**Hand-over after the visit to the coating-tool builder**

They build sputtering and evaporation tools and want a cryopump with its own cold head. Oil must never reach their chambers. Water vapour is the main load, with argon, nitrogen and some hydrogen. They expect to take 400 a year.

**Must fit**
- Gate valve, 6 inch ANSI: flange 279.4 mm, eight 22 mm holes on 241.3 mm. Its face is flat, so the seal is ours. Nothing solid may stand past our inlet face.
- Pump stands inlet down; on some tools it lies on its side.
- Their helium compressor: 21 bar supply, 7 bar return, 23 bar at worst; half-inch self-sealing hoses. It also feeds the motor with 200 V, three-phase, 60 Hz. Hoses and motor cable all come from one side.
- KF25 roughing line, 3/8 inch nitrogen purge line, and a four-wire temperature monitor (10 µA).
- Support bracket: four M6 threads on a 166 mm circle, on top of the vessel. M4 earth point on its side.

**Targets**
- At least 1,100 l/s for nitrogen and 1,800 l/s for hydrogen; 1e-8 mbar.
- No more than 620 mm above the valve, and 27 kg, as two people lift it.
- Trapped gas must get out by itself when the pump warms: below 20 kPa over atmosphere on the vacuum side. A cold head with its hoses off must not burst either.
- Regeneration with nitrogen at up to 50 °C, every few weeks.
- 12,000 hours between overhauls, and wear parts changed without opening the vacuum.
- RoHS applies, lead included.

**Cost**
Works cost 6,000 euro; no more than 25,000 euro for tooling. Processes and suppliers are open.

The designer's answer:

## Three gases, two temperatures

Water vapour freezes out at about 80 K, nitrogen and argon need about 15 K, and hydrogen must be adsorbed in charcoal at that temperature. Room radiation is 459 W/m². Through a 184 mm mouth (266 cm²) that is 12 W, too much for a 15 K stage. So I use two stages: the first cools a shield and inlet louver, the second an array of cones inside.

The cylinder bores are 58 and 30 mm, with a 25 mm stroke. Gross cooling is pressure swing × swept volume × 1.2 Hz:

- first stage: 1.4 MPa × 48 cm³ × 1.2 = 81 W
- second stage: 1.4 MPa × 17.7 cm³ × 1.2 = 30 W

Losses take most of this. I estimate 30 W and 3 W net, against loads of about 21 W and at most 1.8 W.

## Letting gas in while keeping heat out

The mouth admits 266 cm² × 11.8 l/s = 3,140 l/s of nitrogen. A louver over the whole mouth passes about a quarter, some 800 l/s, which misses the target. I therefore stop the louver at 115 mm across and leave an open ring 34 mm wide. The louver still shades the array's cover and first cone. Charcoal lies on the cones' upper sides, away from the inlet.

The shield clears the shell by 5 mm and the purge tube by 3 mm; a touch would short it to room temperature. Its 1 mm floor has a 2 mm doubler, because it carries the shield when the pump lies on its side. Its sag there must still be worked out against both gaps.

## Choices that set the layout

| Question | Taken | Alternative | Why it loses |
|---|---|---|---|
| Motor | Across the pump's axis | Upright on the housing | Housing top at 531 mm + 104 mm of motor plate, can and end plate = 635 mm, over 620 |
| Displacer drive | Crank | Gas pressure | Stroke ends would need bumpers; the crank holds end gaps of 2 mm cold and 1 mm warm |
| Crank to rod | Scotch yoke | Connecting rod | It tilts and needs a separate crosshead to spare the rod seal |
| Drive housing, plates and covers | Aluminium | Steel | About 1.2 dm³ of metal; steel adds 6 kg and takes the pump to nearly 30 kg |
| Second regenerator | Bismuth shot | Lead shot | RoHS |
| Panels | Spun | Deep drawn | Eleven shapes; dies at even 4,000 euro each make 44,000 |

## Moving the displacers

The 12 mm rod sees the pressure difference between cylinder and crankcase: 113 mm² × 1.4 MPa = 158 N. With seal friction and flow drag I estimate 270 N, so 270 N × 12.5 mm = 3.4 N m. The valve asks about 1.1 N m. A bought 6 N m gear motor covers both, even if the peaks coincide.

A ball bearing on the crank pin runs in the yoke window. The bushes' centres are 93 mm apart, so each takes at most 3.4 N m / 93 mm = 37 N. A polymer ring beside the yoke stops it turning about its rods.

The displacers are phenolic, which conducts little heat. Bronze screens fill the first, 180 g of bismuth shot the second. Each hangs on a pin with 0.2 mm of play and finds its own bore.

## One rotor for supply and exhaust

The crank pin's tip turns a hardened rotor against a lapped PEEK stator. Each port opens about 40 degrees before its end of the stroke and stays open about 150. Supply pressure and a 60 N spring keep the faces together; the stator slides along to follow wear.

The supply coupling turns back beside the housing on an elbow, so both hoses and the cable leave on the motor side. A saddle keeps the hose from turning the elbow.

## Walls between helium, vacuum and air

A bought relief valve, always open to the cylinder, is set to 26 bar. I size the helium side for that:

- first tube: 2.6 MPa × 29 / 1 = 75 MPa, yield about 200 once brazed
- motor can: 2.6 × 42 / 3 = 36 MPa, yield 235
- eight M5 screws at the cylinder joint: 2.6 × 8,510 mm² / 8 = 2.8 kN each, or 195 MPa against a yield of 450; they must be tightened past that, and 300 MPa, or 4.3 kN, keeps the joint shut

The first station's copper floor, soft after brazing, still needs its own sum. The tubes' 1 mm wall is a compromise with heat. The first has 88 mm free between copper and warm flange and leaks 27 W/cm × 1.85 cm² / 8.8 cm = 5.7 W. Twice the wall would leak twice that.

The 2 mm shell carries 1 bar from outside at 0.1 × 100 / 2 = 5 MPa, and buckles only above 30 bar by the usual cylinder formula.

## Letting the catch go

The relief spring is compressed by 10 mm at 0.29 N/mm, so 2.9 N. Over the poppet O-ring's 16 mm circle that is 14 kPa. At the full 2.5 mm lift it is 3.6 N, or 18 kPa. Under vacuum the atmosphere holds the poppet shut. Nitrogen enters by a tube that ends inside the shield.

The inlet O-ring has a bore of 200 mm and sits on a 204 mm groove wall. That stretch holds it in place with the inlet down.

## Materials and processes for 400 a year

| Pieces | Material | Process | What it asks |
|---|---|---|---|
| Inlet and neck flanges, base plate | stainless steel 304 | Laser-cut rings, turned, milled | Sockets 0.8 mm wide of raw tubes |
| Shell | stainless steel 304 | Laser, roll, seam weld | One thickness |
| Neck, roughing tubes | stainless steel 304 | Sawn tube, TIG welded | Torch room |
| Cylinder tubes | stainless steel 304 | Drawn tube, sawn, honed after brazing | Lead-ins for seals |
| Heat stations | copper OFHC | Turned, brazed | 0.1 mm gap on diameter |
| Shield, cones, louver rings | copper OFHC | Spun, nickel plated | Rounded corners |
| Housing, covers, motor plate | aluminium 6061-T6 | Turned and milled | Round inside corners |
| Crank | alloy steel 42CrMo4 | Turned, pin seat ground | Grinding stock |
| Yoke, valve rotor | stainless steel 440C | Turned, milled, hardened, ground | Run-out for the wheel |
| Stator, bushes, yoke guide | PEEK | Turned | Press allowance on bushes and guide |
| Displacers | phenolic laminate | Turned, drilled | Walls of 1.5 mm or more |

Bought: gear motor, bearings, couplings, seals, regenerator packs, sensor, feedthrough, relief valve for helium, KF clamp and screws.

## Building the head before the pump

1. Weld the vessel; braze the cylinder; leak-test both.
2. Fit yoke, crank and motor to the housing, then pin on the packed displacers.
3. Lower the drive into the cylinder, shut the joint, add valve and cover, charge with helium and run the head.
4. Bolt the sealed head to the vessel with four screws from below.
5. Fit shield, sensor leads and relief valve, then array and louver through the inlet.
6. Add roughing tube, purge cap and inlet O-ring.

With its hoses off the head stays charged, and even 7 bar push on the valve cover's 58 mm bore with 0.7 MPa × 2,640 mm² = 1.8 kN. Every overhaul therefore starts by bleeding both couplings and the cylinder. The rotor can shut the cylinder off from the couplings, and a plain relief valve would hold its gas up to 26 bar, so this one has a pull ring that opens it by hand.

For overhaul, saddle and valve cover then come off first, because the cover overhangs two foot screws. The drive then lifts out with its displacers, and the cylinder stays as the vacuum wall.

## Check against the brief

| Target | Verdict |
|---|---|
| Gate valve, nothing past the face | Met: 6 inch pattern; the lowest screw heads stop 5 mm inside |
| No oil in the chambers | Met by the pump: its vacuum side holds none, and brazed metal parts it from the helium. The builder must confirm a dry roughing pump |
| Hoses and cable on one side | Met, with half-inch couplings; the motor is for 200 V three-phase, and its 72 × 25 = 1,800 rpm suits 60 Hz |
| Roughing, purge, monitor, bracket, earth | Met: KF25, 9.53 mm tube end, four-pin feedthrough, four M6, one M4 |
| 620 mm | Met: 562 mm to the top of the guide cap |
| 27 kg | Met: 23.5 kg |
| 1,100 l/s nitrogen, 1,800 l/s hydrogen | To be tested; estimates 1,250 and 2,150 |
| 1e-8 mbar | To be tested |
| Vacuum relief below 20 kPa | To be tested with gas flowing; the spring alone asks 14 kPa to open and 18 at full lift |
| 23 bar, and hoses off a cold head | To be proof-tested; tubes, can and joint screws hold 26 bar by calculation |
| 50 °C regeneration | Met; epoxy and indium limit it to 60 °C. The weeks between depend on the tools' gas load, still to be asked for and set against the pump's capacity |
| Lead-free | Met in the regenerator; bought parts, solder and plating need declarations for all of RoHS |
| 12,000 hours | To be tested |
| Wear parts without opening the vacuum | Met |
| 6,000 euro, 25,000 euro tooling | Not costed; served by spun panels, a rolled shell and standard bearings; needs quotes, spinning tools included |

Weak spots still open:

- The open ring lets room radiation reach the cones: an estimated 0.1 W when bright, up to 1.2 W when frosted. Some water also lands on them. A frosted prototype must show that they stay near 15 K.
- Bismuth stores about a quarter less heat than lead between 15 and 80 K, so the second stage's 3 W must be measured on a prototype.
- The gear motor has more torque than I estimate for the cycle. A smaller one may do once the drive's real torque has been measured.

design.py (build123d, millimetres) builds the pieces and their assembly, and ends with product, the parts list, where each made piece names the folder of its shop programs. Its other words: bodies: what moves as one, the first standing still; joins: how the copies of a body hold; joints: a tree, each at 0 in the pose drawn; after: joints that move first; stops: copies that meet at the end of a range; loops: pins that close a linkage; springs: their two ends; order: each copy with the way it comes from, and how far; show: about six seconds of the product at work; along: threaded on before the wire is fixed; in_place: wound, tied or threaded where it sits; yearly: how many are made in a year; spec: the ratings, loads, sizes and flows of such a product; turn: leaves its place by turning; harnesses: wires and cables with their ends, holds and runs, cut to length. Part 1 of 3:

FILE: design.py
"""Cryopump of the 200 mm class with an in-line two-stage cold head. It stands on its inlet flange."""
from collections import namedtuple
from functools import cache
from math import cos, radians, sin, tan

from build123d import *


DEBURR = 0.3  # chamfer on the milled and drilled edges that a hand meets

# ---- Vessel
INLET_D, INLET_T, INLET_PCD, JACK_PCD = 279.4, 16, 241.3, 260.4
INLET_RING, HEAD_RING = (200, 4), (96, 3)  # face O-rings, bore and cord
INLET_GROOVE = (INLET_RING[0] + 4, INLET_RING[1])  # stretches the ring, so that it stays in with the inlet down
SHELL_D, WALL, SHELL_Z, WELD_GAP = 200, 2, 6, 0.2
SHELL_GAP = 0.8  # the rolled shell and the raw neck tube enter their sockets unmachined
BASE_TOP, BASE_T, BASE_RIM = 295, 12, 8
SHELL_H = BASE_TOP - BASE_RIM - SHELL_Z
NECK_D, NECK_SUNK, NECK_SOCKET = 100, 10, 5
HEAD_D, HEAD_PCD, NECK_FLANGE_T, WARM_T, FOOT_T = 130, 118, 10, 13, 14
WARM_Z = 398
NECK_FLANGE_Z, FOOT_Z = WARM_Z - NECK_FLANGE_T, WARM_Z + WARM_T
NECK_L = NECK_FLANGE_Z + NECK_SOCKET - BASE_TOP + NECK_SUNK
CYLINDER_SCREWS, FOOT_SCREWS, UNDER_SCREWS = (-10, 80, 170, 260), (-20, 11, 70, 101, 250, 281), (160, 191)
# Foot and under screws shut the helium joint; the under screws' heads pass through the neck flange. The cylinder
# screws alone hold the head on the vessel, from below, so that it comes out sealed and charged
BOSS_PCD, BOSS_H = 166, 11
EARTH_ANGLE, EARTH_Z, EARTH_H = 205, 195, 7

# ---- Ports on the base plate
PORT_R, SENSOR_ANGLE, PURGE_ANGLE, RELIEF_ANGLE, ROUGH_ANGLE = 78, 0, 90, 188, 270
KF_R, KF_L, KF_WEB, KF_RIM, KF_TAPER = 82, 22, 3.9, 3, tan(radians(15))  # KF25
ROUGH_D, ROUGH_WALL, RISER_L, CROSS_L, ROUGH_TURN = 28, 1.5, 23, 71, -12
CLAMP_TURN, CLAMP_T, CLAMP_HINGE, CLAMP_BOLT, CLAMP_LUG = -50, 16, -27, 30, 11
CF_T, CF_PCD, CF_STUB_H, CF_GAP, CF_SOCKET = 7.5, 27, 18, 0.3, 4  # CF16
CF_KNIFE = [(8.85, -1.2), (9.15, -0.65), (10.7, -0.65 - 1.55 * tan(radians(20))), (10.7, 0)]
ELBOW_D, ELBOW_WALL, ELBOW_R, ELBOW_RISE, ELBOW_RUN = 14, 1.5, 28, 21, 11
RELIEF_D, RELIEF_L, RELIEF_SOCKET, RELIEF_RIM = 40, 24, 5, 3
RELIEF_SEAT, RELIEF_THREAD, POPPET_T, POPPET_LIFT, POPPET_RING = 7, (30, 1), 4, 2.5, (13, 2)
RELIEF_TAPPED, RELIEF_PLUG, SPRING_CUP, POPPET_GUIDE, GUIDE_BOSS = 10, 8, 24, 5, 9.5
POPPET_GROOVE = (POPPET_RING[0] + 1, POPPET_RING[1])  # stretches the ring, so that the gas cannot blow it out
RELIEF_SPRING = dict(wire=0.7, outer=12, active_coils=5, free_length=21, fitted_length=11)  # opens at 14 kPa
POPPET_BACK = RELIEF_SEAT + POPPET_T - RELIEF_L
CUP_FLOOR = POPPET_BACK + RELIEF_SPRING["fitted_length"]
PURGE_R, PURGE_D, PURGE_WALL, PURGE_Z, PURGE_L, PURGE_END = 75, 10, 2, 244, 86, (9.53, 22)  # it ends as a 3/8 inch tube

# ---- Cylinder and displacers
BORE_1, BORE_2, TUBE_WALL, BRAZE_GAP = 58, 30, 1, 0.1
STATION_1_Z, STATION_2_Z, STATION_T, STATION_FLOOR = 250, 90, 9, 10
STATION_1_D, STATION_2_D, STATION_1_PCD, STATION_2_PCD, SLEEVE_1_D, SLEEVE_2_D = 86, 54, 77, 45, 68, 37
TUBE_1_SOCKET, TUBE_2_SOCKET = 5, 7
TUBE_1_L = WARM_Z + TUBE_1_SOCKET - STATION_1_Z - STATION_FLOOR
TUBE_2_L = STATION_1_Z + TUBE_2_SOCKET - STATION_2_Z - STATION_FLOOR
THROW, END_GAP = 12.5, 2  # stroke 25; the displacers are drawn at mid-stroke, rising
BODY_1_Z, BODY_2_Z = (z + STATION_FLOOR + END_GAP + THROW for z in (STATION_1_Z, STATION_2_Z))
BODY_1_L, BODY_2_L, TOP_T, TOP_PCD, PIN_L, PIN_SUNK, NOSE = 105, 125, 15, 46, 40, 2, 2.5  # the second seal turns 5 short of its tube's end
SEAL_H, SEAL_1_ROOT, SEAL_2_ROOT, SEAL_PRESS = 3, 52.4, 27.2, 0.2  # sliding seals are drawn so far into what they press on
SEAL_GROOVE, SEAL_1_BORE, SEAL_1_RING = SEAL_H + 0.15, 56, (52, 2)
PACK_1_D, PACK_1_Z, PACK_2_D, PACK_2_Z, PLENUM, LEDGE = 40, 23, 21, 25, 7, 2.5
PORT_1_Z, PORT_2_Z = PACK_1_Z - PLENUM / 2, PACK_2_Z - PLENUM / 2
STATION_1_H, STATION_2_H = (STATION_FLOOR + END_GAP + 2 * THROW + z for z in (PORT_1_Z, PORT_2_Z))  # copper lies round the gas gap over the whole stroke
LINK_THREAD, LINK_IN, LINK_D, LINK_BORE, SOCKET, PIN_IN = (22, 1), 10, 14, 8, 12, 6
LINK_NECK = BODY_1_Z - BODY_2_Z - BODY_2_L
LINK_HEAD = LINK_NECK - 7

# ---- Cold panels
FOIL, PANEL_T, SPIN_R, DISC_SPRING_T = 0.2, 0.8, 2, 1
SHIELD_R, SHIELD_T, SHIELD_H, SHIELD_CORNER, SHIELD_EYE = 92, 1, 241, 7, 60
SHIELD_Z = STATION_1_Z - FOIL - SHIELD_T
DOUBLER_D, DOUBLER_T, LEAD_HOLE, PURGE_HOLE = 160, 2, 6, PURGE_D + 6
DOUBLER_Z = SHIELD_Z - DOUBLER_T
COLLAR_R, COLLAR_H, COLLAR_TAPER, CONE_PITCH, CONE_SLOPE, CONE_RIMS = 33, 36, 4, 26, 30, (57, 64, 71, 78)
CONE_Z = STATION_2_Z - FOIL
COVER_Z = CONE_Z - PANEL_T - FOIL
SPOKE_Z, SPOKE_T, SPOKE_W, SPOKE_L, SPOKE_PCD = 10, 2, 10, 180, 169
LOUVER_R, LOUVER_PITCH, LOUVER_W, LOUVER_H, LOUVER_LIP = 9, 10, 8, 12, 3.5  # the rings shade the array's cover and first cone; gas passes freely between the last ring and the shield
BRACKET_W, BRACKET_T, BRACKET_FOOT, BRACKET_R = 10, 10, 11.5, SHIELD_R - 0.15
SENSOR_R, SENSOR_D, SENSOR_H, SENSOR_Z = 23, 7.5, 4, STATION_2_Z + STATION_T + FOIL

# ---- Drive; x is measured from the pump's axis
AXIS_Z, BLOCK_TOP, BLOCK_W, MOTOR_FACE, VALVE_FACE = 476, 55, 100, -40, 48
FOOT = FOOT_Z - AXIS_Z
SIDE_CHAMFER, END_CHAMFER = 9, 5
SPIGOT_D, SPIGOT_L, FOOT_SPIGOT, SEAT_LEAD, PLAY, TIGHT = 84, 8, 3, 0.8, 0.06, 0.006
CASE_W, CASE_FLOOR, CASE_CORNER = 64, 9, 11
ROD_D, BUSH_D, BUSH_L, BUSH_Z, ROD_SEAL_H = 12, 18, 14, -58, 4
ROD_PLAY, TIP_D, TIP_L = 0.03, 11, 9  # f7; the tip carries the pin hole clear of the seal's lip
BUSH_TIGHT, BUSH_BORE = 0.08, 12.12  # pressing a bush in closes its bore to 12.04
SEAL_MOUTH = BUSH_Z - ROD_SEAL_H - 2
CLIP_BORE, CLIP_TOP, CLIP_GROOVE = 22, SEAL_MOUTH - 1, 1.1  # DIN 472, in a bore that the seal passes untouched
YOKE_W, YOKE_H, YOKE_T, ROD_TOP, ROD_ROOT, VENT_FLAT, WINDOW = 52, 34, 14, 64.5, 1.5, 5, (45, 19.06)
GUIDE_D, GUIDE_BORE, GUIDE_IN, GUIDE_T = 56, 36, 3, CASE_FLOOR - YOKE_T / 2 - 0.15
ROD_PIN = BODY_1_Z + BODY_1_L + TOP_T - PIN_IN - AXIS_Z
ROD_END = ROD_PIN - 5.5
CRANK_X, CRANK_D, CRANK_L, SHAFT_D, SET_SCREW_X, ROLLER_W, ROLLER_BORE, ROLLER_SEAT = -8, 36, 22, 12, -20, 6, 8, (5, 13.5)
KEY_W, KEY_L, KEY_FLOOR, KEYWAY_W, KEYWAY_TO = 4, 16, 3.5, 4.04, 7.8  # DIN 6885; depths count from the axis
SEAT_D, SEAT_X, SEAT_EYE, BEARING_W, VALVE_X = 55, 12.5, 49, 13, 28
MOUTH_D, MOUTH_X = 58, 34  # the bores for cover and stator are stepped, so that no O-ring slides over a gas port
COVER_GLANDS, DOWEL_D, DOWEL_L, DOWEL_IN, PIN_TIGHT = ((SEAT_D, 31), (MOUTH_D, 43.5)), 4, 12, 7, 0.02
# The rotor turns anticlockwise, seen from the valve cover. The supply opens about 40 degrees before the cold end
# of the stroke, the exhaust 40 before the warm end; each stays open about 150.
ROTOR_D, ROTOR_L, DRIVE_SLOT, INTAKE_ANGLE = 30, 20, (6.2, 6), 325
ROTOR_SHOULDER, UNDERCUT, UNDERCUT_ROOT = SEAT_X + BEARING_W - VALVE_X, 2, 29.4
GAS_R, GAS_X, GAS_D, VALVE_PORT, GAS_W, GAS_ARC, GAS_DEEP = 7, 37.5, 6, 5, 4.5, 70, 3.5
# Supply gas presses on the stator's stem, the cylinder's on its shoulder: the face bears 510 N at intake and 170 at exhaust.
STATOR_D, STATOR_FACE, STEM_D, STATOR_STEP, STATOR_L, STATOR_FLOAT = 25, 23, 17, 13.5, 21, 1
STATOR_GLANDS, STATOR_PIN, STATOR_PIN_D, STATOR_PIN_L, STATOR_PIN_IN = ((STATOR_D, 4.5), (STEM_D, 18)), 11, 2.5, 10, 5.5
NOTCH_W = STATOR_PIN_D + 0.2
STATOR_RING, STEM_RING, STATOR_GLAND = (21.5, 2), (13.5, 2), 1.65  # greased and lightly squeezed, so that the spring can slide the stator
VALVE_SPRING = dict(wire=1.3, outer=9, active_coils=4.5, free_length=17, fitted_length=12)  # 60 N
CAP_D, CAP_T, CAP_H, CAP_PCD = 74, 10, 31, 62
CAP_BORE, CAP_IN, CAP_GLAND, CAP_BUSH = 53, 23, 5, -20
CAP_HOLE = ROD_TOP + THROW + 2 - BLOCK_TOP
SPRING_POCKET = (9.5, 8)
VALVE_SPRING_X, COVER_SHOULDER = VALVE_X + STATOR_L - SPRING_POCKET[1], VALVE_X + STATOR_STEP + STATOR_FLOAT - VALVE_FACE
COVER_STEPS = ((STEM_D, 2.5), (SPRING_POCKET[0], VALVE_SPRING_X + VALVE_SPRING["fitted_length"] - VALVE_FACE), (6.5, 12.5))  # bores and floors for stem, spring and gas
COVER_D, COVER_T, COVER_PCD, BAR_H, BAR_T, BAR_CHAMFER = 84, 12, 70, 28, 18, 4
PLATE_T, PLATE_H, PLATE_CHAMFER, PLATE_SCREW = 17, 103, 8, 43
CAN_D, CAN_L, END_D, END_T, TIE_PCD = 90, 77, 120, 10, 108
TIE_ANGLES = [corner + side for corner in (45, 135, 225, 315) for side in (-11, 11)]
CAN_X = MOTOR_FACE - PLATE_T - CAN_L
END_X = CAN_X - END_T
# The stroke takes 3.4 Nm at most and the valve 1.1, of the gear motor's 6. Its sealed gearhead lies in the return gas.
MOTOR_X, MOTOR_D, MOTOR_L, MOTOR_NOSE, GEARHEAD_L, MOTOR_PCD, END_WEB = -40, 78, 76, 60, 32, 48, 12
RETURN_AT, COUPLING_L, COUPLING_NECK = (-28, -8), 66, 18
SUPPLY_OUT = 30  # the hose's union nut, 30 across flats, and its spanner clear the housing
SOCKET_AT, EARTH_AT, LUG_T, SUPPLY_BACK, GAS_THREAD, SOCKET_THREAD = (12, 0), (-14, 26), 0.8, 18, (12, 1.5), (20, 1.5)
COUPLING_THREAD, COUPLING_COLLAR, SCALLOP_D, SCALLOP_Y, SCALLOP_DEEP = (16, 1.5), 23, 26, 54, 2
SADDLE_X, SADDLE_T, SADDLE_FOOT, SADDLE_SCREW, SADDLE_RISE = 29, 10, 10, 22, COVER_D / 2 + SUPPLY_OUT - BLOCK_W / 2
SAFETY_AT = (4.5, BLOCK_W / 2, -36)  # helium relief, open to the cylinder at every position of the valve

# ---- Holes: mouths, the way into the metal, diameter, depth, pitch if tapped, and kind (through, blind, pointed, flat, reamed)
Holes = namedtuple("Holes", "at way d depth pitch kind", defaults=(0, "through"))
UP, DOWN, LEFT, RIGHT, FRONT, BACK = (0, 0, 1), (0, 0, -1), (-1, 0, 0), (1, 0, 0), (0, -1, 0), (0, 1, 0)


def polar(r, angle, z=0):
    return r * cos(radians(angle)), r * sin(radians(angle)), z


def on_circle(pcd, angles, z=0):
    return [polar(pcd / 2, a, z) for a in angles]


def evenly(n, first=0):
    return [first + 360 * k / n for k in range(n)]


def on_face(x, places):
    """A pattern round the motor's axis, on an end face of the housing."""
    return [(x, u, v) for u, v, _ in places]


def plate_corners(z=0):
    return [(u * PLATE_SCREW, v * PLATE_SCREW, z) for u in (-1, 1) for v in (-1, 1)]


def radial(d_outer, z, d, depth):
    return [Holes([polar(d_outer / 2, a, z)], polar(-1, a), d, depth) for a in CORNERS]


def pin_holes(z):
    """The seat of a displacer pin, and a hole for the punch that drives it out."""
    seat = PIN_SUNK + PIN_L + 1
    return [Holes([(0, -BORE_1 / 2, z)], BACK, 5, seat, kind="pointed"), Holes([(0, BORE_1 / 2, z)], FRONT, 3, BORE_1 - seat)]


THIRDS, QUARTERS, CORNERS, SIXTHS = evenly(3), evenly(4), evenly(4, 45), evenly(6, 30)
SINK_M3, SINK_M4, SINK_M5 = 3.5, 4.5, 5.5
INLET_HOLES = [Holes(on_circle(INLET_PCD, evenly(8, 22.5)), UP, 22, INLET_T), Holes(on_circle(JACK_PCD, QUARTERS), UP, 6, INLET_T, 1)]
BASE_HOLES = [Holes([polar(KF_R, ROUGH_ANGLE)], DOWN, 25, BASE_T), Holes([polar(PURGE_R, PURGE_ANGLE)], DOWN, PURGE_D + 0.1, BASE_T),
              Holes(on_circle(2 * PORT_R, (SENSOR_ANGLE, RELIEF_ANGLE)), DOWN, 17, BASE_T),
              Holes(on_circle(BOSS_PCD, CORNERS), DOWN, 10, 4, kind="flat")]
NECK_HOLES = [Holes(on_circle(HEAD_PCD, CYLINDER_SCREWS, NECK_FLANGE_T), DOWN, 5.5, NECK_FLANGE_T),
              Holes(on_circle(HEAD_PCD, UNDER_SCREWS, NECK_FLANGE_T), DOWN, 9.5, NECK_FLANGE_T)]
WARM_HOLES = [Holes(on_circle(HEAD_PCD, FOOT_SCREWS + CYLINDER_SCREWS, WARM_T), DOWN, 5, WARM_T, 0.8),
              Holes(on_circle(HEAD_PCD, UNDER_SCREWS, WARM_T), DOWN, 5.5, WARM_T)]
BOSS_HOLE = Holes([(0, 0, BOSS_H)], DOWN, 6, 9, 1, "blind")
EARTH_HOLE = Holes([(0, 0, EARTH_H)], DOWN, 4, EARTH_H, 0.7)
CF_TAPPED, CF_CLEAR = (Holes(on_circle(CF_PCD, SIXTHS), DOWN, d, CF_T, pitch) for d, pitch in ((4, 0.7), (4.4, 0)))
RELIEF_VENTS = Holes(on_circle(19, evenly(6), CUP_FLOOR), UP, 4, RELIEF_RIM - CUP_FLOOR)
STATION_1_HOLES = [Holes(on_circle(STATION_1_PCD, SIXTHS), UP, 4, STATION_T, 0.7)]
STATION_2_HOLES = [Holes(on_circle(STATION_2_PCD, CORNERS), UP, 4, STATION_T, 0.7), Holes([(SENSOR_R, 0, 0)], UP, 3, STATION_T, 0.5)]
SHIELD_HOLES = [Holes(on_circle(STATION_1_PCD, SIXTHS, -SHIELD_T), UP, 4.5, SHIELD_T),
                Holes([polar(PORT_R, -SENSOR_ANGLE, -SHIELD_T)], UP, LEAD_HOLE, SHIELD_T), Holes([polar(PURGE_R, -PURGE_ANGLE, -SHIELD_T)], UP, PURGE_HOLE, SHIELD_T)]
PANEL_HOLES = [Holes(on_circle(STATION_2_PCD, CORNERS, -PANEL_T), UP, 4.5, PANEL_T)]
BRACKET_HOLE = Holes([(SPOKE_PCD / 2 - BRACKET_R, 0, 0)], UP, 4, BRACKET_T, 0.7)
BODY_1_HOLES = [Holes(on_circle(TOP_PCD, THIRDS, BODY_1_L), DOWN, 3, 11, 0.5, "blind"), *radial(BORE_1, PORT_1_Z, 4, 13), *pin_holes(PIN_IN)]
BODY_2_HOLES = radial(BORE_2, PORT_2_Z, 3, 8)
TOP_HOLES = [Holes(on_circle(TOP_PCD, THIRDS, TOP_T), DOWN, 3.4, TOP_T), Holes(on_circle(TOP_PCD, THIRDS, TOP_T), DOWN, 6.5, SINK_M3, kind="flat"),
             Holes(on_circle(27, (-30, 30, 150, 210), TOP_T), DOWN, 4.5, TOP_T)]
TOP_PIN_HOLES = pin_holes(TOP_T - PIN_IN)
LINK_HOLES = [Holes([(0, -LINK_D / 2, LINK_NECK + PIN_IN)], BACK, 5.2, LINK_D), Holes([(0, -LINK_D / 2, LINK_HEAD + 3.5)], BACK, 5.2, LINK_D)]
YOKE_HOLE = Holes([(0, -ROD_D / 2, ROD_PIN)], BACK, 5.2, ROD_D)
CRANK_HOLE = Holes([(-CRANK_D / 2, 0, SET_SCREW_X - CRANK_X)], RIGHT, 5, 13, 0.8)
EXHAUST_HOLE = Holes([polar(GAS_R, INTAKE_ANGLE - 180)], DOWN, VALVE_PORT, ROTOR_L)
STATOR_HOLES = [Holes([(0, -GAS_R, 0)], UP, GAS_W, GAS_X - VALVE_X + 1, kind="pointed"),
                Holes([(0, -STATOR_D / 2, GAS_X - VALVE_X)], BACK, VALVE_PORT, STATOR_D / 2 - GAS_R + 0.5, kind="pointed")]
CAP_HOLES = [Holes(on_circle(CAP_PCD, SIXTHS, CAP_T), DOWN, 4.5, CAP_T), Holes(on_circle(CAP_PCD, SIXTHS, CAP_T), DOWN, 8, SINK_M4, kind="flat")]
COVER_HOLES = [Holes(on_circle(COVER_PCD, CORNERS, COVER_T), DOWN, 5.5, COVER_T),
               Holes(on_circle(COVER_PCD, CORNERS, COVER_T), DOWN, 9.5, SINK_M5, kind="flat"),
               Holes(on_circle(COVER_PCD, (90, 270), COVER_T), DOWN, 5, COVER_T, 0.8),  # two of its screws jack the cover off here
               Holes([(COVER_D / 2, 0, BAR_T / 2)], LEFT, GAS_THREAD[0], 13, GAS_THREAD[1], "blind")]
COVER_DEEP_HOLES = [Holes([(COVER_D / 2, 0, BAR_T / 2)], LEFT, GAS_D, COVER_D / 2, kind="pointed"),
                    Holes([(0, -SEAT_D / 2, GAS_X - VALVE_FACE)], BACK, VALVE_PORT, (SEAT_D - STATOR_D) / 2 + 1),  # from the stator to the housing
                    Holes([(0, STATOR_PIN, COVER_SHOULDER)], UP, STATOR_PIN_D - PIN_TIGHT, STATOR_PIN_IN, kind="reamed"),
                    Holes([(-COVER_PCD / 2, 0, 0)], UP, DOWEL_D + 0.2, DOWEL_L - DOWEL_IN + 1, kind="pointed")]
SADDLE_HOLES = Holes([(SADDLE_FOOT, side * SADDLE_SCREW, 0) for side in (-1, 1)], LEFT, 5.5, SADDLE_FOOT)
PLATE_HOLES = [Holes(plate_corners(), DOWN, 6.6, PLATE_T), Holes(on_circle(TIE_PCD, TIE_ANGLES), DOWN, 5, PLATE_T, 0.8),
               Holes(on_circle(MOTOR_PCD, CORNERS, SPIGOT_L), DOWN, 4.5, SPIGOT_L + MOTOR_FACE - MOTOR_X),
               Holes(on_circle(71, QUARTERS, SPIGOT_L), DOWN, 5.5, PLATE_T + 2 * SPIGOT_L)]  # return gas
END_HOLES = [Holes(on_circle(TIE_PCD, TIE_ANGLES), UP, 5.5, END_T), Holes([(*RETURN_AT, 0)], UP, COUPLING_THREAD[0], END_WEB, COUPLING_THREAD[1]),
             Holes([(*SOCKET_AT, 0)], UP, SOCKET_THREAD[0], END_WEB, SOCKET_THREAD[1]), Holes([(*EARTH_AT, END_WEB)], DOWN, 4, 8, 0.7, "blind")]
HOUSING_HOLES = [Holes(on_circle(HEAD_PCD, FOOT_SCREWS, FOOT), UP, 5.5, FOOT_T), Holes(on_circle(HEAD_PCD, UNDER_SCREWS, FOOT), UP, 5, FOOT_T, 0.8),
                 Holes(on_circle(HEAD_PCD, CYLINDER_SCREWS, FOOT), UP, 8, FOOT_T),  # clear of the cylinder screws' tips
                 Holes([(GAS_X, 0, FOOT - FOOT_SPIGOT)], UP, GAS_D, 41),  # from the valve to the cylinder
                 Holes(on_circle(CAP_PCD, SIXTHS, BLOCK_TOP), DOWN, 4, 8.5, 0.7, "blind"),
                 Holes(on_face(MOTOR_FACE, plate_corners()), RIGHT, 6, 16, 1, "blind"),
                 Holes(on_face(VALVE_FACE, on_circle(COVER_PCD, CORNERS)), LEFT, 5, 12, 0.8, "blind"),
                 Holes([(VALVE_FACE, -COVER_PCD / 2, 0)], LEFT, DOWEL_D - PIN_TIGHT, DOWEL_IN, kind="reamed"),  # the cover seats one way round only
                 Holes([(SADDLE_X, BLOCK_W / 2, z) for _, z, _ in SADDLE_HOLES.at], FRONT, 5, 12, 0.8, "blind"),
                 Holes([SAFETY_AT], FRONT, GAS_THREAD[0], 12.5, GAS_THREAD[1], "blind"),
                 Holes([(SAFETY_AT[0], 34, FOOT - FOOT_SPIGOT)], UP, 5, SAFETY_AT[2] - FOOT + FOOT_SPIGOT, kind="pointed"),  # from the cylinder to the helium relief
                 Holes([(0, -BLOCK_W / 2, -3)], BACK, 10, 11, 1.5, "blind")]

# ---- Features that many pieces share
STANDING = (Align.CENTER, Align.CENTER, Align.MIN)
CUT = Mode.SUBTRACT


def disc(d, z0, z1, at=(0, 0), mode=Mode.ADD):
    with Locations((at[0], at[1], z0)):
        Cylinder(d / 2, z1 - z0, align=STANDING, mode=mode)


def bore(d, z0, z1, at=(0, 0)):
    disc(d, z0, z1, at, CUT)


def hexagon(flats, z0, z1, mode=Mode.ADD):
    with BuildSketch(Plane.XY.offset(z0)) as section:
        RegularPolygon(flats / 2, 6, major_radius=False)
    extrude(section.sketch, z1 - z0, mode=mode)


def turned(*outline, mode=Mode.ADD):
    with BuildSketch(Plane.XZ) as section:
        Polygon(*outline, align=None)
    revolve(section.sketch, Axis.Z, mode=mode)


def groove(d0, d1, z0, z1):
    turned((d0 / 2, z0), (d1 / 2, z0), (d1 / 2, z1), (d0 / 2, z1), mode=CUT)


def gland(d, z, depth=1.5):
    """Groove for an O-ring of cord 2 that seals in a bore d."""
    groove(d - 2 * depth, d, z - 1.35, z + 1.35)


def face_gland(ring):
    """Inner diameter, outer diameter and depth of the groove for a face O-ring, squeezed 25%."""
    return ring[0], ring[0] + 2.7 * ring[1], 0.75 * ring[1]


def face_groove(ring, z):
    inner, outer, depth = face_gland(ring)
    groove(inner, outer, z - depth, z + depth)


def lead_in(d, z, length, flare=0.6):
    """A cone at the mouth z of a bore, over which a seal slides in."""
    turned((0, z), (d / 2 + flare, z), (d / 2, z + length), (0, z + length), mode=CUT)


def chamfered_section(width, z0, z1, size):
    """A rectangle across x, its top corners cut off."""
    with BuildSketch(Plane.YZ) as s, Locations((0, z0)):
        Rectangle(width, z1 - z0, align=(Align.CENTER, Align.MIN))
        chamfer(s.vertices().group_by(Axis.Y)[-1], size)
    return s.sketch


def rim(piece, d, z):
    return [e for e in piece.edges().filter_by(GeomType.CIRCLE) if abs(e.radius - d / 2) < 0.01 and abs(e.arc_center.Z - z) < 0.01]


def drill(*groups):
    for h in groups:
        with Locations(*[Plane(mouth, z_dir=h.way) for mouth in h.at]):
            Cylinder(h.d / 2, h.depth, align=STANDING, mode=CUT)
            if h.pitch and h.kind == "blind":
                Cylinder((h.d - h.pitch) / 2, h.depth + 2 * h.pitch, align=STANDING, mode=CUT)
            if h.kind == "reamed":
                Cylinder(h.d / 2 - 0.1, h.depth + 1, align=STANDING, mode=CUT)
            if h.kind == "pointed":
                with Locations((0, 0, h.depth)):
                    Cone(h.d / 2, 0, 0.3 * h.d, align=STANDING, mode=CUT)


def cf_flange(piece):
    """CF16 flange with its knife edge, the face at z = 0."""
    disc(34, -CF_T, 0)
    turned((0, 0), (0, CF_KNIFE[0][1]), *CF_KNIFE, mode=CUT)
    fillet(rim(piece, 2 * CF_KNIFE[2][0], CF_KNIFE[2][1]), 0.5)


def spun(mandrel, thickness=PANEL_T, corner=SPIN_R):
    with BuildSketch(Plane.XZ) as section:
        with BuildLine():
            FilletPolyline(*mandrel, radius=corner)
            offset(amount=thickness, side=Side.RIGHT)
        make_face()
    revolve(section.sketch, Axis.Z)


@cache
def make_ring(outer, inner, length):
    with BuildPart() as p:
        disc(outer, 0, length)
        bore(inner, 0, length)
    return p.part


# ---- Vessel
def make_inlet_flange():
    with BuildPart() as p:  # 6 inch ANSI
        disc(INLET_D, 0, INLET_T)
        chamfer(p.edges().filter_by(GeomType.CIRCLE), 1)
        bore(SHELL_D - 2 * WALL, 0, INLET_T)
        bore(SHELL_D + SHELL_GAP, SHELL_Z, INLET_T)
        face_groove(INLET_GROOVE, 0)
        drill(*INLET_HOLES)
        for d in (SHELL_D - 2 * WALL, *face_gland(INLET_GROOVE)[:2]):
            chamfer(rim(p, d, 0), DEBURR)
        chamfer(rim(p, INLET_HOLES[0].d, 0) + rim(p, INLET_HOLES[0].d, INLET_T), DEBURR)
    return p.part


def make_shell():
    return make_ring(SHELL_D, SHELL_D - 2 * WALL, SHELL_H)


def make_base_plate():
    with BuildPart() as p:
        disc(SHELL_D, -BASE_RIM, 0)
        chamfer(rim(p, SHELL_D, 0), 3)
        disc(SHELL_D - 2 * WALL - SHELL_GAP, -BASE_T, -BASE_RIM)
        bore(NECK_D - 2 * WALL, -BASE_T, 0)
        bore(NECK_D + SHELL_GAP, -NECK_SUNK, 0)
        drill(*BASE_HOLES)
    return p.part


def make_neck():
    return make_ring(NECK_D, NECK_D - 2 * WALL, NECK_L)


def make_neck_flange():
    with BuildPart() as p:
        disc(HEAD_D, 0, NECK_FLANGE_T)
        chamfer(p.edges().filter_by(GeomType.CIRCLE), 0.5)
        bore(STATION_1_D + 4, 0, NECK_FLANGE_T)
        bore(NECK_D + SHELL_GAP, 0, NECK_SOCKET)
        face_groove(HEAD_RING, NECK_FLANGE_T)
        drill(*NECK_HOLES)
    return p.part


def make_mounting_boss():
    with BuildPart() as p:
        disc(15, 0, BOSS_H)
        chamfer(rim(p, 15, BOSS_H), 1)
        disc(9.9, -3.5, 0)
        drill(BOSS_HOLE)
    return p.part


def make_earth_boss():
    with BuildPart() as p:
        disc(10, 0, EARTH_H)
        chamfer(rim(p, 10, EARTH_H), 0.5)
        drill(EARTH_HOLE)
    return p.part


def make_purge_tube():
    with BuildPart() as p:
        add(make_ring(PURGE_D, PURGE_D - 2 * PURGE_WALL, PURGE_L))
        groove(PURGE_END[0], PURGE_D, PURGE_L - PURGE_END[1], PURGE_L)
    return p.part


def make_kf_flange():
    with BuildPart() as p:  # KF25, with a spigot for its tube
        disc(ROUGH_D, -KF_L, 0)
        turned((0, 0), (20, 0), (20, -KF_RIM), (0, -KF_RIM - 20 * KF_TAPER))
        disc(ROUGH_D - 2 * ROUGH_WALL - 0.1, -KF_L - 4, -KF_L)
        bore(22, -KF_L - 4, 0)
        bore(26.2, -2.5, 0)
    return p.part


def make_mitred_tube(length):
    with BuildPart() as p:
        add(make_ring(ROUGH_D, ROUGH_D - 2 * ROUGH_WALL, length + ROUGH_D))
        split(bisect_by=Plane((0, 0, length), z_dir=(1, 0, 1)), keep=Keep.BOTTOM)
    return p.part


def make_cf_stub():
    with BuildPart() as p:
        cf_flange(p)
        disc(19, -CF_STUB_H, -CF_T)
        disc(16.9, -CF_STUB_H - BASE_T, -CF_STUB_H)
        bore(14, -CF_STUB_H - BASE_T, 0)
        drill(CF_TAPPED)
    return p.part


# ---- Relief valve
def make_relief_flange():
    with BuildPart() as p:
        cf_flange(p)
        bore(ELBOW_D - 2 * ELBOW_WALL, -CF_T, 0)
        bore(ELBOW_D + WELD_GAP, -CF_T, CF_SOCKET - CF_T)
        drill(CF_CLEAR)
    return p.part


def make_relief_elbow():
    top = ELBOW_RISE + ELBOW_R
    with BuildPart() as p:
        with BuildLine(Plane.XZ):
            FilletPolyline((0, 0), (0, top), (-ELBOW_R - ELBOW_RUN, top), radius=ELBOW_R)
        with BuildSketch():
            Circle(ELBOW_D / 2)
            Circle(ELBOW_D / 2 - ELBOW_WALL, mode=CUT)
        sweep()
    return p.part


def make_relief_body():
    with BuildPart() as p:
        disc(RELIEF_D, 0, RELIEF_L)
        chamfer(p.edges().filter_by(GeomType.CIRCLE), 0.5)
        bore(ELBOW_D + WELD_GAP, 0, RELIEF_SOCKET)
        bore(ELBOW_D - 2 * ELBOW_WALL, 0, RELIEF_SEAT)
        bore(RELIEF_THREAD[0] - RELIEF_THREAD[1], RELIEF_SEAT, RELIEF_L)
        bore(RELIEF_THREAD[0], RELIEF_L - RELIEF_TAPPED, RELIEF_L)
    return p.part


def make_relief_cap():
    with BuildPart() as p:
        disc(RELIEF_D, 0, RELIEF_RIM)
        chamfer(rim(p, RELIEF_D, RELIEF_RIM), 1)
        disc(RELIEF_THREAD[0], -RELIEF_PLUG, 0)
        groove(RELIEF_THREAD[0] - 1.6, RELIEF_THREAD[0], -2, 0)
        bore(SPRING_CUP, -RELIEF_PLUG, CUP_FLOOR)
        disc(GUIDE_BOSS, POPPET_BACK + POPPET_LIFT, CUP_FLOOR)  # guides stem and spring, and stops the lift
        bore(POPPET_GUIDE, POPPET_BACK, RELIEF_RIM)
        drill(RELIEF_VENTS)
    return p.part


def make_poppet():
    with BuildPart() as p:
        disc(23, 0, POPPET_T)
        disc(POPPET_GUIDE - 0.1, POPPET_T, RELIEF_L + RELIEF_RIM - RELIEF_SEAT)
        face_groove(POPPET_GROOVE, 0)
    return p.part


# ---- Cylinder
def make_warm_flange():
    floor = WARM_T - FOOT_SPIGOT - 2
    with BuildPart() as p:
        disc(HEAD_D, 0, WARM_T)
        chamfer(p.edges().filter_by(GeomType.CIRCLE), 0.5)
        disc(STATION_1_D + 4 - 0.2, -3, 0)  # centres in the neck flange
        bore(BORE_1 + 2 * TUBE_WALL + BRAZE_GAP, -3, TUBE_1_SOCKET)
        lead_in(BORE_1, floor, TUBE_1_SOCKET - floor, 1)
        bore(SPIGOT_D, floor, WARM_T)
        face_groove(HEAD_RING, WARM_T)
        drill(*WARM_HOLES)
    return p.part


def make_first_tube():
    return make_ring(BORE_1 + 2 * TUBE_WALL, BORE_1, TUBE_1_L)


def make_second_tube():
    return make_ring(BORE_2 + 2 * TUBE_WALL, BORE_2, TUBE_2_L)


def make_first_station():
    with BuildPart() as p:
        disc(STATION_1_D, 0, STATION_T)
        disc(SLEEVE_1_D, 0, STATION_1_H)
        bore(BORE_1 + 2 * TUBE_WALL + BRAZE_GAP, STATION_FLOOR, STATION_1_H)
        bore(BORE_2 + 2 * TUBE_WALL + BRAZE_GAP, 0, TUBE_2_SOCKET)
        lead_in(BORE_2, STATION_FLOOR, TUBE_2_SOCKET - STATION_FLOOR, 1)
        drill(*STATION_1_HOLES)
    return p.part


def make_second_station():
    with BuildPart() as p:
        disc(STATION_2_D, 0, STATION_T)
        disc(SLEEVE_2_D, 0, STATION_2_H)
        bore(BORE_2 + 2 * TUBE_WALL + BRAZE_GAP, STATION_FLOOR, STATION_2_H)
        drill(*STATION_2_HOLES)
    return p.part


# ---- Cold panels; each mandrel is the inside of a spun piece
SHIELD_MANDREL = [(SHIELD_EYE / 2, 0), (SHIELD_R, 0), (SHIELD_R, SHIELD_H)]
COVER_MANDREL = [(0, 0), (COLLAR_R + 2, 0), (COLLAR_R + 19, 17 * tan(radians(CONE_SLOPE)))]


def cone_mandrel(k):
    """Each collar nests in the one before; the first has a floor."""
    taper = tan(radians(COLLAR_TAPER))
    foot = COLLAR_R + k * (CONE_PITCH * taper - PANEL_T - 0.05)
    knee = foot + COLLAR_H * taper
    return [(STATION_2_D / 2 + 2 if k else 0, 0), (foot, 0), (knee, COLLAR_H), (CONE_RIMS[k], COLLAR_H + (CONE_RIMS[k] - knee) * tan(radians(CONE_SLOPE)))]


def louver_mandrel(k):
    r = LOUVER_R + k * LOUVER_PITCH
    return [(r - LOUVER_LIP if k else 0, 0), (r, 0), (r + LOUVER_W, LOUVER_H)]


def make_shield():
    with BuildPart() as p:
        spun(SHIELD_MANDREL, SHIELD_T, SHIELD_CORNER)
        drill(*SHIELD_HOLES)
    return p.part


def make_shield_doubler():
    with BuildPart() as p:  # the soft floor carries the shield on it when the pump lies on its side
        with BuildSketch():
            Circle(DOUBLER_D / 2)
            Circle(SHIELD_EYE / 2, mode=CUT)
            with Locations(*on_circle(STATION_1_PCD, SIXTHS)):
                Circle(4.5 / 2, mode=CUT)
            for r, angle, d in ((PORT_R, SENSOR_ANGLE, LEAD_HOLE), (PURGE_R, PURGE_ANGLE, PURGE_HOLE)):
                SlotCenterPoint(polar(r + d, angle), polar(r, angle), d + 4, mode=CUT)
        extrude(amount=DOUBLER_T)
    return p.part


def make_array_cover():
    with BuildPart() as p:
        spun(COVER_MANDREL)
        drill(*PANEL_HOLES)
    return p.part


def make_cone(k):
    with BuildPart() as p:
        spun(cone_mandrel(k))
        if k == 0:
            drill(*PANEL_HOLES)
    return p.part


def make_charcoal(k):
    knee, edge = (Vector(point) for point in cone_mandrel(k)[2:])
    slope, layer = (edge - knee).normalized(), Vector(0, 2)
    with BuildPart() as p:
        turned(knee + slope * 3, edge - slope, edge - slope + layer, knee + slope * 3 + layer)
    return p.part


def make_louver_ring(k):
    with BuildPart() as p:
        spun(louver_mandrel(k))
    return p.part


def make_louver_cross():
    with BuildPart() as p:
        with BuildSketch() as s:
            Rectangle(SPOKE_L, SPOKE_W)
            Rectangle(SPOKE_W, SPOKE_L)
            fillet(s.vertices(), 2)
            with PolarLocations(SPOKE_PCD / 2, 4):
                Circle(4.5 / 2, mode=CUT)
        extrude(amount=SPOKE_T)
    return p.part


def make_louver_bracket():
    with BuildPart() as p:
        Box(BRACKET_FOOT, BRACKET_W, BRACKET_T, align=(Align.MAX, Align.CENTER, Align.MIN))
        drill(BRACKET_HOLE)
    return p.part


# ---- Displacers
def displacer_body(piece, cylinder, length, seal_root, pack_d, pack_z):
    disc(cylinder - 1.2, 0, pack_z + 2)  # the gas sweeps the heat station through this gap
    chamfer(rim(piece, cylinder - 1.2, 0), NOSE)  # finds the bore
    disc(cylinder - 0.3, pack_z + 2, length - SEAL_GROOVE)
    disc(seal_root, length - SEAL_GROOVE, length)
    bore(pack_d, pack_z, length)


def make_first_displacer():
    with BuildPart() as p:
        displacer_body(p, BORE_1, BODY_1_L, SEAL_1_ROOT, PACK_1_D, PACK_1_Z)
        bore(PACK_1_D - 2 * LEDGE, PACK_1_Z - PLENUM, PACK_1_Z)
        bore(LINK_D, 0, SOCKET)
        drill(*BODY_1_HOLES)
    return p.part


def make_second_displacer():
    with BuildPart() as p:
        displacer_body(p, BORE_2, BODY_2_L, SEAL_2_ROOT, PACK_2_D, PACK_2_Z)
        bore(PACK_2_D - 2 * LEDGE, PACK_2_Z - PLENUM, PACK_2_Z)
        bore(LINK_THREAD[0], BODY_2_L - LINK_IN - 2, BODY_2_L)
        drill(*BODY_2_HOLES)
    return p.part


def make_displacer_top():
    with BuildPart() as p:
        disc(BORE_1 - 0.6, 0, TOP_T)
        bore(PACK_1_D - 2 * LEDGE, 0, 1)
        bore(ROD_D + 0.2, TOP_T - SOCKET, TOP_T)
        drill(*TOP_HOLES, *TOP_PIN_HOLES)
    return p.part


def make_displacer_link():
    with BuildPart() as p:
        disc(LINK_THREAD[0], -LINK_IN, 0)
        groove(LINK_THREAD[0] - 1.6, LINK_THREAD[0], -2, 0)
        disc(BORE_2 - 0.6, 0, LINK_HEAD)
        disc(LINK_D - 0.2, LINK_HEAD, LINK_NECK + SOCKET - 0.5)
        bore(LINK_BORE, -LINK_IN, LINK_HEAD + 5)
        bore(PACK_2_D - 2 * LEDGE, -LINK_IN, 2 - LINK_IN)
        drill(*LINK_HOLES)
    return p.part


# ---- Drive
def housing_blank():
    with BuildPart() as p:
        disc(HEAD_D, FOOT, BLOCK_TOP)
        chamfer(rim(p, HEAD_D, FOOT), DEBURR)
        disc(SPIGOT_D - PLAY, FOOT - FOOT_SPIGOT, FOOT)
        bore(BUSH_D, FOOT - FOOT_SPIGOT, BUSH_Z + BUSH_L)
        bore(CLIP_BORE, FOOT - FOOT_SPIGOT, SEAL_MOUTH)
        lead_in(BUSH_D, SEAL_MOUTH, 1.5, 0.5)
        bore(CLIP_BORE + 1, CLIP_TOP - CLIP_GROOVE, CLIP_TOP)
        bore(ROD_D + 1, FOOT, 2 - SPIGOT_D / 2)
        bore(CAP_BORE, BLOCK_TOP - CAP_IN - 1, BLOCK_TOP)
        lead_in(CAP_BORE, BLOCK_TOP, -1.5)
    return p.part


def crankcase():
    with BuildSketch() as s:
        Circle(SPIGOT_D / 2)
        Rectangle(CASE_W, SPIGOT_D + 2, mode=Mode.INTERSECT)
        fillet(s.vertices(), CASE_CORNER)
    return s.sketch


def block_section():
    return chamfered_section(BLOCK_W, FOOT, BLOCK_TOP, SIDE_CHAMFER)


def make_housing():
    with BuildPart() as p:
        extrude(Pos(MOTOR_FACE, 0, 0) * block_section(), VALVE_FACE - MOTOR_FACE, dir=RIGHT)
        chamfer(p.edges().group_by(Axis.X)[0].sort_by(Axis.Z)[1:], DEBURR)
        split(bisect_by=Plane((VALVE_FACE - END_CHAMFER, 0, BLOCK_TOP), z_dir=(1, 0, 1)), keep=Keep.BOTTOM)
        disc(HEAD_D + 20, FOOT - FOOT_SPIGOT, FOOT + FOOT_T)
        add(housing_blank(), mode=Mode.INTERSECT)  # the block's corners and the foot are the turned round
        chamfer(rim(p, HEAD_D, FOOT + FOOT_T), DEBURR)
        extrude(Plane.YZ.offset(MOTOR_FACE) * crankcase(), CASE_FLOOR - MOTOR_FACE, dir=RIGHT, mode=CUT)
        for x, way, d, depth in ((MOTOR_FACE, RIGHT, SPIGOT_D, SPIGOT_L + 2), (VALVE_FACE, LEFT, MOUTH_D, VALVE_FACE - MOUTH_X), (MOUTH_X, LEFT, SEAT_D, MOUTH_X - SEAT_X)):
            with Locations(Plane((x, 0, 0), z_dir=way)):
                Cylinder(d / 2, depth, align=STANDING, mode=CUT)
                Cone(d / 2 + SEAT_LEAD, d / 2, SEAT_LEAD, align=STANDING, mode=CUT)
        drill(Holes([(SEAT_X, 0, 0)], LEFT, SEAT_EYE, SEAT_X - CASE_FLOOR), *HOUSING_HOLES)
        drill(Holes([(VALVE_FACE, SCALLOP_Y, 0)], LEFT, SCALLOP_D, SCALLOP_DEEP))  # clear of the elbow's lock nut
    return p.part


def make_guide_cap():
    with BuildPart() as p:
        disc(CAP_D, 0, CAP_T)
        chamfer(rim(p, CAP_D, CAP_T), 0.5)
        turned((0, CAP_T), (26, CAP_T), (26, CAP_T + 8), (15.5, CAP_H), (0, CAP_H))
        disc(CAP_BORE - PLAY, -CAP_IN, 0)
        gland(CAP_BORE, -CAP_GLAND)
        bore(BUSH_D, -CAP_IN, CAP_BUSH + BUSH_L)
        bore(BUSH_D + 1, CAP_BUSH - CLIP_GROOVE, CAP_BUSH)
        bore(ROD_D + 1, -CAP_IN, CAP_HOLE)
        drill(*CAP_HOLES)
    return p.part


def make_guide_bush():
    with BuildPart() as p:
        disc(BUSH_D + BUSH_TIGHT, 0, BUSH_L)
        chamfer(p.edges().filter_by(GeomType.CIRCLE), 0.5)
        bore(BUSH_BORE, 0, BUSH_L)
    return p.part


def make_seal_washer():
    with BuildPart() as p:  # its nose keeps the rod seal above the lead-in
        disc(CLIP_BORE - 0.2, 0, SEAL_MOUTH - CLIP_TOP)
        disc(BUSH_D - 0.2, 0, BUSH_Z - ROD_SEAL_H - 0.1 - CLIP_TOP)
        bore(ROD_D + 1, 0, BUSH_Z - CLIP_TOP)
    return p.part


def make_yoke_guide():
    with BuildPart() as p:  # the yoke's ground face slides on it, and so cannot turn about its rods
        disc(GUIDE_D, -GUIDE_T, 0)
        disc(SEAT_EYE + BUSH_TIGHT, 0, GUIDE_IN)
        bore(GUIDE_BORE, -GUIDE_T, GUIDE_IN)
        chamfer(rim(p, GUIDE_D, -GUIDE_T) + rim(p, GUIDE_BORE, -GUIDE_T) + rim(p, SEAT_EYE + BUSH_TIGHT, GUIDE_IN), 0.5)
    return p.part


def yoke_blank(stock=0):
    with BuildPart() as p:
        disc(YOKE_W, -YOKE_H / 2, YOKE_H / 2)
        chamfer(p.edges().filter_by(GeomType.CIRCLE), 7)
        d, neck = ROD_D - ROD_PLAY + 2 * stock, ROD_END + TIP_L
        turned((0, ROD_END), (TIP_D / 2, ROD_END), (TIP_D / 2, neck), (d / 2, neck + 2 * (d - TIP_D)), (d / 2, ROD_TOP), (0, ROD_TOP))
        chamfer(rim(p, TIP_D, ROD_END), 0.8)
        chamfer(rim(p, d, ROD_TOP), 0.8 + stock)
        fillet(rim(p, d, -YOKE_H / 2) + rim(p, d, YOKE_H / 2), ROD_ROOT)
    return p.part


def make_yoke():
    with BuildPart() as p:
        add(yoke_blank())
        Box(YOKE_T, 2 * YOKE_W, -3 * ROD_END, mode=Mode.INTERSECT)
        with BuildSketch(Plane.YZ):
            SlotOverall(*WINDOW)
        extrude(amount=YOKE_T, both=True, mode=CUT)
        with Locations((VENT_FLAT, 0, YOKE_H / 2 + 2 * ROD_ROOT)):  # vents the room over the upper rod
            Box(ROD_D, ROD_D, ROD_TOP, align=(Align.MIN, Align.CENTER, Align.MIN), mode=CUT)
        drill(YOKE_HOLE)
    return p.part


def crank_pin(stock=0):
    with BuildPart() as p:
        disc(10.5, 0, ROLLER_SEAT[0])
        disc(ROLLER_BORE + TIGHT + 2 * stock, *ROLLER_SEAT)
        groove(6, 9, 11, 11.8)  # DIN 6799
        disc(6, ROLLER_SEAT[1], 20)  # drives the valve rotor
        chamfer(rim(p, 6, 20), 0.5)
    return p.part


def make_crank():
    with BuildPart() as p:
        disc(CRANK_D, -CRANK_L, 0)
        bore(SHAFT_D, -CRANK_L, 0)
        Box(KEYWAY_TO, KEYWAY_W, CRANK_L, align=(Align.MAX, Align.CENTER, Align.MAX), mode=CUT)
        with Locations((THROW, 0)):
            add(crank_pin())
        drill(CRANK_HOLE)
    return p.part


def intake_groove():
    with BuildSketch() as s:
        SlotCenterPoint(polar(GAS_R / 2, INTAKE_ANGLE), polar(GAS_R, INTAKE_ANGLE), GAS_W)
    return s.sketch


def drive_slot():
    with BuildSketch() as s:
        SlotCenterPoint((THROW + 2, 0), (THROW + 5, 0), DRIVE_SLOT[0])
    return s.sketch


def arc_groove():
    with BuildSketch() as s:
        with BuildLine():
            arc = CenterArc((0, 0), GAS_R, 270 - GAS_ARC / 2, GAS_ARC)
        SlotArc(arc, GAS_W + 0.2)
    return s.sketch


def pin_notch():
    with BuildSketch(Plane.XZ.offset(NOTCH_W / 2 - STATOR_PIN)) as s:
        SlotCenterPoint((0, STATOR_STEP), (0, STATOR_STEP - 4.6), NOTCH_W)
    return s.sketch


def rotor_blank(stock=0):
    with BuildPart() as p:
        disc(ROTOR_D + TIGHT + 2 * stock, -ROTOR_L, 0)
        disc(ROTOR_D + 6, ROTOR_SHOULDER, stock)
    return p.part


def make_valve_rotor():
    with BuildPart() as p:
        add(rotor_blank())
        with BuildSketch(Plane.XZ), Locations((UNDERCUT_ROOT / 2 + UNDERCUT, ROTOR_SHOULDER - UNDERCUT / 2)):  # run-out for the grinding wheel
            SlotOverall(2 * UNDERCUT, UNDERCUT)
        revolve(axis=Axis.Z, mode=CUT)
        extrude(intake_groove(), GAS_DEEP, dir=DOWN, mode=CUT)
        extrude(Pos(0, 0, -ROTOR_L) * drive_slot(), DRIVE_SLOT[1], dir=UP, mode=CUT)
        for floor in (-GAS_DEEP, DRIVE_SLOT[1] - ROTOR_L):
            fillet([e for e in p.edges().filter_by_position(Axis.Z, floor - 0.01, floor + 0.01) if e not in rim(p, ROTOR_D, floor)], 0.5)
        drill(EXHAUST_HOLE)
    return p.part


def make_valve_stator():
    with BuildPart() as p:
        disc(STATOR_FACE, 0, STATOR_STEP)
        disc(STATOR_D - 0.1, 1.5, STATOR_STEP)
        disc(STEM_D - 0.1, STATOR_STEP, STATOR_L)
        for d, z in STATOR_GLANDS:
            gland(d, z, STATOR_GLAND)
        bore(VALVE_PORT, 0, STATOR_L)
        bore(SPRING_POCKET[0], STATOR_L - SPRING_POCKET[1], STATOR_L)
        extrude(arc_groove(), GAS_DEEP, dir=UP, mode=CUT)
        extrude(pin_notch(), STATOR_D / 2, dir=BACK, mode=CUT)
        drill(*STATOR_HOLES)
    return p.part


def cover_blank():
    nose = SEAT_X + BEARING_W + 0.3 - VALVE_FACE  # stops short of the valve bearing, so that the flange seats
    with BuildPart() as p:
        disc(COVER_D + 5, 0, BAR_T)
        disc(SEAT_D - PLAY, nose, 0)
        disc(MOUTH_D - PLAY, GAS_X + GAS_D / 2 - VALVE_FACE, 0)
        for d, x in COVER_GLANDS:
            gland(d, x - VALVE_FACE)
        bore(47, nose, nose + 3)
        for d, floor in ((STATOR_D, COVER_SHOULDER), *COVER_STEPS):
            bore(d, nose, floor)
        lead_in(STATOR_D, nose + 3, 1.2)
        lead_in(STEM_D, COVER_SHOULDER, 1, 0.5)
    return p.part


def cover_outline():
    with BuildSketch() as s:
        Circle(COVER_D / 2 - 1)
        Rectangle(COVER_D, BAR_H)
        fillet(s.vertices().filter_by(lambda v: 1 < abs(v.Y) and abs(v.X) < COVER_D / 2 - 1), 4.1)  # left by the cutter
    return s.sketch


def bar_section():
    return chamfered_section(BAR_H, 0, BAR_T, BAR_CHAMFER)


def make_valve_cover():
    with BuildPart() as p:
        extrude(cover_outline(), COVER_T, dir=UP)
        chamfer(p.edges().group_by(Axis.Z)[-1], DEBURR)
        extrude(bar_section(), COVER_D / 2, both=True)
        ends = p.faces().filter_by(Plane.YZ)
        chamfer({*ends.edges(), *p.edges().group_by(Axis.Z)[0]}, DEBURR)
        disc(MOUTH_D, -VALVE_FACE, 0)
        add(cover_blank(), mode=Mode.INTERSECT)
        drill(*COVER_HOLES, *COVER_DEEP_HOLES)
        chamfer(rim(p, COVER_HOLES[1].d, COVER_T), DEBURR)
    return p.part


def make_coupling_saddle():
    with BuildPart() as p:  # keeps the hose from turning the supply elbow; the slot allows for the elbow's setting
        with BuildSketch():
            SlotCenterToCenter(2 * SADDLE_RISE + 3, COUPLING_NECK + 14)
            RectangleRounded(2 * SADDLE_FOOT, 2 * SADDLE_SCREW + 14, 2)
            SlotCenterToCenter(2 * SADDLE_RISE + 3, COUPLING_NECK + 0.3, mode=CUT)
            split(bisect_by=Plane.YZ)
        extrude(amount=SADDLE_T / 2, both=True)
        drill(SADDLE_HOLES)
    return p.part


def plate_blank():
    back = -PLATE_T - SPIGOT_L
    with BuildPart() as p:
        disc(145, -PLATE_T, 0)
        disc(SPIGOT_D - PLAY, back, SPIGOT_L)
        gland(SPIGOT_D, SPIGOT_L / 2)
        gland(SPIGOT_D, back + SPIGOT_L / 2)
        bore(MOTOR_NOSE, back, MOTOR_X - MOTOR_FACE)
        bore(SHAFT_D + 10, back, SPIGOT_L)
    return p.part

def plate_outline():
    with BuildSketch() as s:
        with Locations((0, (PLATE_H - BLOCK_W) / 2)):
            Rectangle(BLOCK_W, PLATE_H)
        chamfer(s.vertices().group_by(Axis.Y)[-1], PLATE_CHAMFER)
        chamfer(s.vertices().group_by(Axis.Y)[0], DEBURR)
    return s.sketch


def make_motor_plate():
    with BuildPart() as p:
        add(plate_blank())
        extrude(plate_outline(), 2 * PLATE_T, both=True, mode=Mode.INTERSECT)
        sides = p.faces().filter_by(Plane.XY).filter_by(lambda face: face.bounding_box().size.X > CAN_D)
        chamfer([edge for side in sides for edge in side.outer_wire().edges()], DEBURR)
        drill(*PLATE_HOLES)
    return p.part


def make_motor_can():
    with BuildPart() as p:
        add(make_ring(CAN_D, SPIGOT_D, CAN_L))
        lead_in(SPIGOT_D, 0, 1.5)
        lead_in(SPIGOT_D, CAN_L, -1.5)
    return p.part


def make_end_plate():
    with BuildPart() as p:
        disc(END_D, 0, END_T)
        chamfer(p.edges().filter_by(GeomType.CIRCLE), 0.5)
        disc(SPIGOT_D - PLAY, END_T, END_T + SPIGOT_L)
        gland(SPIGOT_D, END_T + SPIGOT_L / 2)
        bore(75, END_WEB, END_T + SPIGOT_L)
        drill(*END_HOLES)
    return p.part


# ---- Bought parts
@cache
def make_screw(d, length):
    head, key = {3: (5.5, 2.5), 4: (7, 3), 5: (8.5, 4), 6: (10, 5)}[d]
    with BuildPart() as p:
        disc(head, 0, d)
        chamfer(rim(p, head, d), d / 10)
        disc(d, -length, 0)
        hexagon(key, 0.45 * d, d, CUT)
    return p.part


def make_pin(d, z0, z1):
    with BuildPart() as p:
        disc(d, z0, z1)
        chamfer(p.edges().filter_by(GeomType.CIRCLE), d / 10)
    return p.part


def make_set_screw():
    with BuildPart() as p:
        add(make_pin(5, -10, 0))
        hexagon(2.5, -3.9, 0, CUT)
    return p.part
